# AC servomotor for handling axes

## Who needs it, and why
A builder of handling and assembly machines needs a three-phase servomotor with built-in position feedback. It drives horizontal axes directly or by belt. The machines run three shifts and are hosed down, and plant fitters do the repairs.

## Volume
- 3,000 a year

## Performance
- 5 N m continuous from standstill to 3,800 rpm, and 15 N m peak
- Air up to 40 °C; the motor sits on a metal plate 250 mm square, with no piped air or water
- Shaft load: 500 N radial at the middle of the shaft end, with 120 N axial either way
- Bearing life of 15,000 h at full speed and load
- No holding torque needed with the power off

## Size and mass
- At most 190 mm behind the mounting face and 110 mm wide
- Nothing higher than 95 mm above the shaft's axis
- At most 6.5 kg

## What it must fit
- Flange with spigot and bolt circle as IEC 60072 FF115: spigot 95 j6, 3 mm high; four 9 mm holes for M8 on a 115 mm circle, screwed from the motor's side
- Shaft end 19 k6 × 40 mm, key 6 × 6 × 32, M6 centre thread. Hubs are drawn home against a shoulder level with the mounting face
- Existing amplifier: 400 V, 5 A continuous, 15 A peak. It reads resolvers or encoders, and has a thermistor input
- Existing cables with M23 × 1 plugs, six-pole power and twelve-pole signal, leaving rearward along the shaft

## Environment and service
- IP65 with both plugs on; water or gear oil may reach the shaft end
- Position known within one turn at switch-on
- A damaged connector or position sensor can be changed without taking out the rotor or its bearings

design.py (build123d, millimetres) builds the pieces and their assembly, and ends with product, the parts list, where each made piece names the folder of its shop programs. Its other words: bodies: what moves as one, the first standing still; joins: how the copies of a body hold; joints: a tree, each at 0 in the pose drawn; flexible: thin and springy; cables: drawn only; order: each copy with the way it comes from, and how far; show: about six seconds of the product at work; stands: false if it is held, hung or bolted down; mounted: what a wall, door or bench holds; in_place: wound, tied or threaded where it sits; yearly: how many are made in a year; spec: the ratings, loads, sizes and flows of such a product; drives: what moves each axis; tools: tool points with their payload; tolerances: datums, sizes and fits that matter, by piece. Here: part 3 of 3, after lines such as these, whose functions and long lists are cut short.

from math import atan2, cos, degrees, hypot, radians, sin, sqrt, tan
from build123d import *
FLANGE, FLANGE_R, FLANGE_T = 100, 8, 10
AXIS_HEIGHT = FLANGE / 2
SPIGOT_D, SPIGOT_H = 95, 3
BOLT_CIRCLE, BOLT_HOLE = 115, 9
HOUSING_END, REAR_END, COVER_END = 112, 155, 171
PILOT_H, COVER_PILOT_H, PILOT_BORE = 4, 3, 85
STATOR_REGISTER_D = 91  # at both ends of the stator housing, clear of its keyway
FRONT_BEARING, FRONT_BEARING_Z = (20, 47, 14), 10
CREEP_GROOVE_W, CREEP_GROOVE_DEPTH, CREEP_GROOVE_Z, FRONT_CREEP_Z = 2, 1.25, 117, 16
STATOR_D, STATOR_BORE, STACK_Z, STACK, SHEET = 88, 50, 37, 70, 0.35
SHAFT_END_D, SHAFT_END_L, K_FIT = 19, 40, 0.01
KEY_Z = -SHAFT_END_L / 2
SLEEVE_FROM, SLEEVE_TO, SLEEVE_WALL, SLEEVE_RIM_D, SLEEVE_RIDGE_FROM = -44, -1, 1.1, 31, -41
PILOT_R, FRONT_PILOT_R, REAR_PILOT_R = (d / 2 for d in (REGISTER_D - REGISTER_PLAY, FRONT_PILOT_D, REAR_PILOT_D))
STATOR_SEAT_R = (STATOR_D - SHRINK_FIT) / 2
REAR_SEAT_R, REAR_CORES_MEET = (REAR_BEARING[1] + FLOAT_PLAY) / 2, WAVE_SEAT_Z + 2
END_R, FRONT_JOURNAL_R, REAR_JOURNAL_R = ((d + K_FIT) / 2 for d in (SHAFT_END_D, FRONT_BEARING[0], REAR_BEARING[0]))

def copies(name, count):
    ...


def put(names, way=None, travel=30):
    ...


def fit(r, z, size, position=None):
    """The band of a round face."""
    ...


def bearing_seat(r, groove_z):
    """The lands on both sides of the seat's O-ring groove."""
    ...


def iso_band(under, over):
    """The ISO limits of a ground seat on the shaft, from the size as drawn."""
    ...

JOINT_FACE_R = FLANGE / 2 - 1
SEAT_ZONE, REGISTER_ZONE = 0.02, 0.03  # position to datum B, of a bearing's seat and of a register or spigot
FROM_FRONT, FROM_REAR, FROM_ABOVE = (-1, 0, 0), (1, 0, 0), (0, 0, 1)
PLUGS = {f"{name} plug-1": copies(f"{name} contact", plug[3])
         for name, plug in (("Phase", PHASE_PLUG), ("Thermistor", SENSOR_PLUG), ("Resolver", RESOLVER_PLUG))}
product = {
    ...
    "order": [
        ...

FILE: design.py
        put(copies("Tie washer", 4), FROM_FRONT), put(copies("Tie bolt", 4), FROM_FRONT, 125),
        put(["Resolver stator-1", "Resolver rotor-1"], FROM_REAR), put("Nut lock washer-1", FROM_REAR), put("Shaft nut-1", FROM_REAR),
        put(copies("Flange O-ring", 2), FROM_ABOVE), put(copies("Connector flange", 2), FROM_ABOVE), put(copies("Connector screw", 8), FROM_ABOVE),
        put(copies("Elbow O-ring", 2), FROM_ABOVE), put(copies("Elbow lock ring", 2), FROM_ABOVE),
        # plugs and earth lug drop through the lead holes ahead of their receptacle, and are fitted from the open rear
        put("@power receptacle", FROM_ABOVE), put("@signal receptacle", FROM_ABOVE),
        *[put(f"@loaded {shell}", FROM_REAR) for shell in PLUGS],
        put("Earth lug-1", FROM_REAR), put("Lock washer-1", FROM_REAR), put("Earth screw-1", FROM_REAR),
        # Phasing: with the keys near the top, 4 A of direct current from U to V and W draws the rotor onto a pole. The resolver's stator
        # is turned until its sine is nil and its cosine positive, within 0.2 degrees, and is clamped there: the commutation offset is 0
        put(copies("Clamp washer", 3), FROM_REAR), put(copies("Clamp screw", 3), FROM_REAR),
        put("Body O-ring-1", FROM_REAR), put("Rear cover-1", FROM_REAR), put(copies("Cover screw", 4), FROM_REAR),
        put("Key-1", FROM_ABOVE), put("Shaft sleeve-1", FROM_FRONT, 45), put(copies("Connector cap", 2), FROM_REAR),
        put("Warning label-1", FROM_ABOVE),
    ],
    "show": [{"move": {"shaft": 90}, "seconds": 0.8}, {"move": {"shaft": 270}, "seconds": 1}, {"move": {"shaft": -180}, "seconds": 1.4},
             {"move": {"shaft": 1080}, "seconds": 3, "steady": True}],
    "tolerances": {
        "Front shield": {"datums": [[JOINT_FACE_R, 0, FLANGE_T], [FRONT_PILOT_R, 0, FLANGE_T + PILOT_H / 2]],
                         "features": [fit(FRONT_PILOT_R, FLANGE_T + PILOT_H / 2, "h6"), *bearing_seat(FRONT_BEARING[1] / 2, FRONT_CREEP_Z),
                                      fit(SPIGOT_D / 2, -SPIGOT_H / 2, [-0.009, 0.013], REGISTER_ZONE)]},  # j6
        "Stator housing": {"datums": [[JOINT_FACE_R, 0, HOUSING_END], [STATOR_SEAT_R, 0, STACK_Z + STACK / 2]],
                           "features": [fit(STATOR_SEAT_R, STACK_Z + STACK / 2, "JS6"),
                                        *[fit(STATOR_REGISTER_D / 2, z, "H6", REGISTER_ZONE) for z in (FLANGE_T + PILOT_H, HOUSING_END - PILOT_H)]]},
        "Rear housing": {"datums": [[JOINT_FACE_R, 0, HOUSING_END], [REAR_PILOT_R, 0, HOUSING_END - PILOT_H / 2]],
                         "features": [fit(REAR_PILOT_R, HOUSING_END - PILOT_H / 2, "js6"), *bearing_seat(REAR_SEAT_R, CREEP_GROOVE_Z)]},
        "Shaft": {"features": [fit(END_R, KEY_Z, iso_band(0.002, 0.015)),  # k6
                               fit(FRONT_JOURNAL_R, FRONT_CREEP_Z, iso_band(0.002, 0.011)),  # k5
                               fit(REAR_JOURNAL_R, CREEP_GROOVE_Z, "h5")]},  # k5, within a micron
    },
    "stands": False,
    "mounted": ["Front shield-1"],
    "spec": {
        "grams": 5500,
        "size": [COVER_END - SLEEVE_FROM, FLANGE, None],
        "volts": 400, "watts": 2000, "ip": 65,  # 5 N m at 3800 rpm, on a 250 mm flange plate in air of 40 C; IP65 with both plugs on
        "mates": [["Front shield-1", f"PCD {BOLT_CIRCLE}"], ["Shaft-1", "M6"]],
        "loads": [{"on": "Shaft-1", "newtons": 500, "way": [0, 0, -1], "at": [KEY_Z, 0, AXIS_HEIGHT]},
                  {"on": "Shaft-1", "newtons": 120, "way": [1, 0, 0], "at": [-SHAFT_END_L, 0, AXIS_HEIGHT]},
                  {"joint": "shaft", "newton_metres": 15}],
    },
}
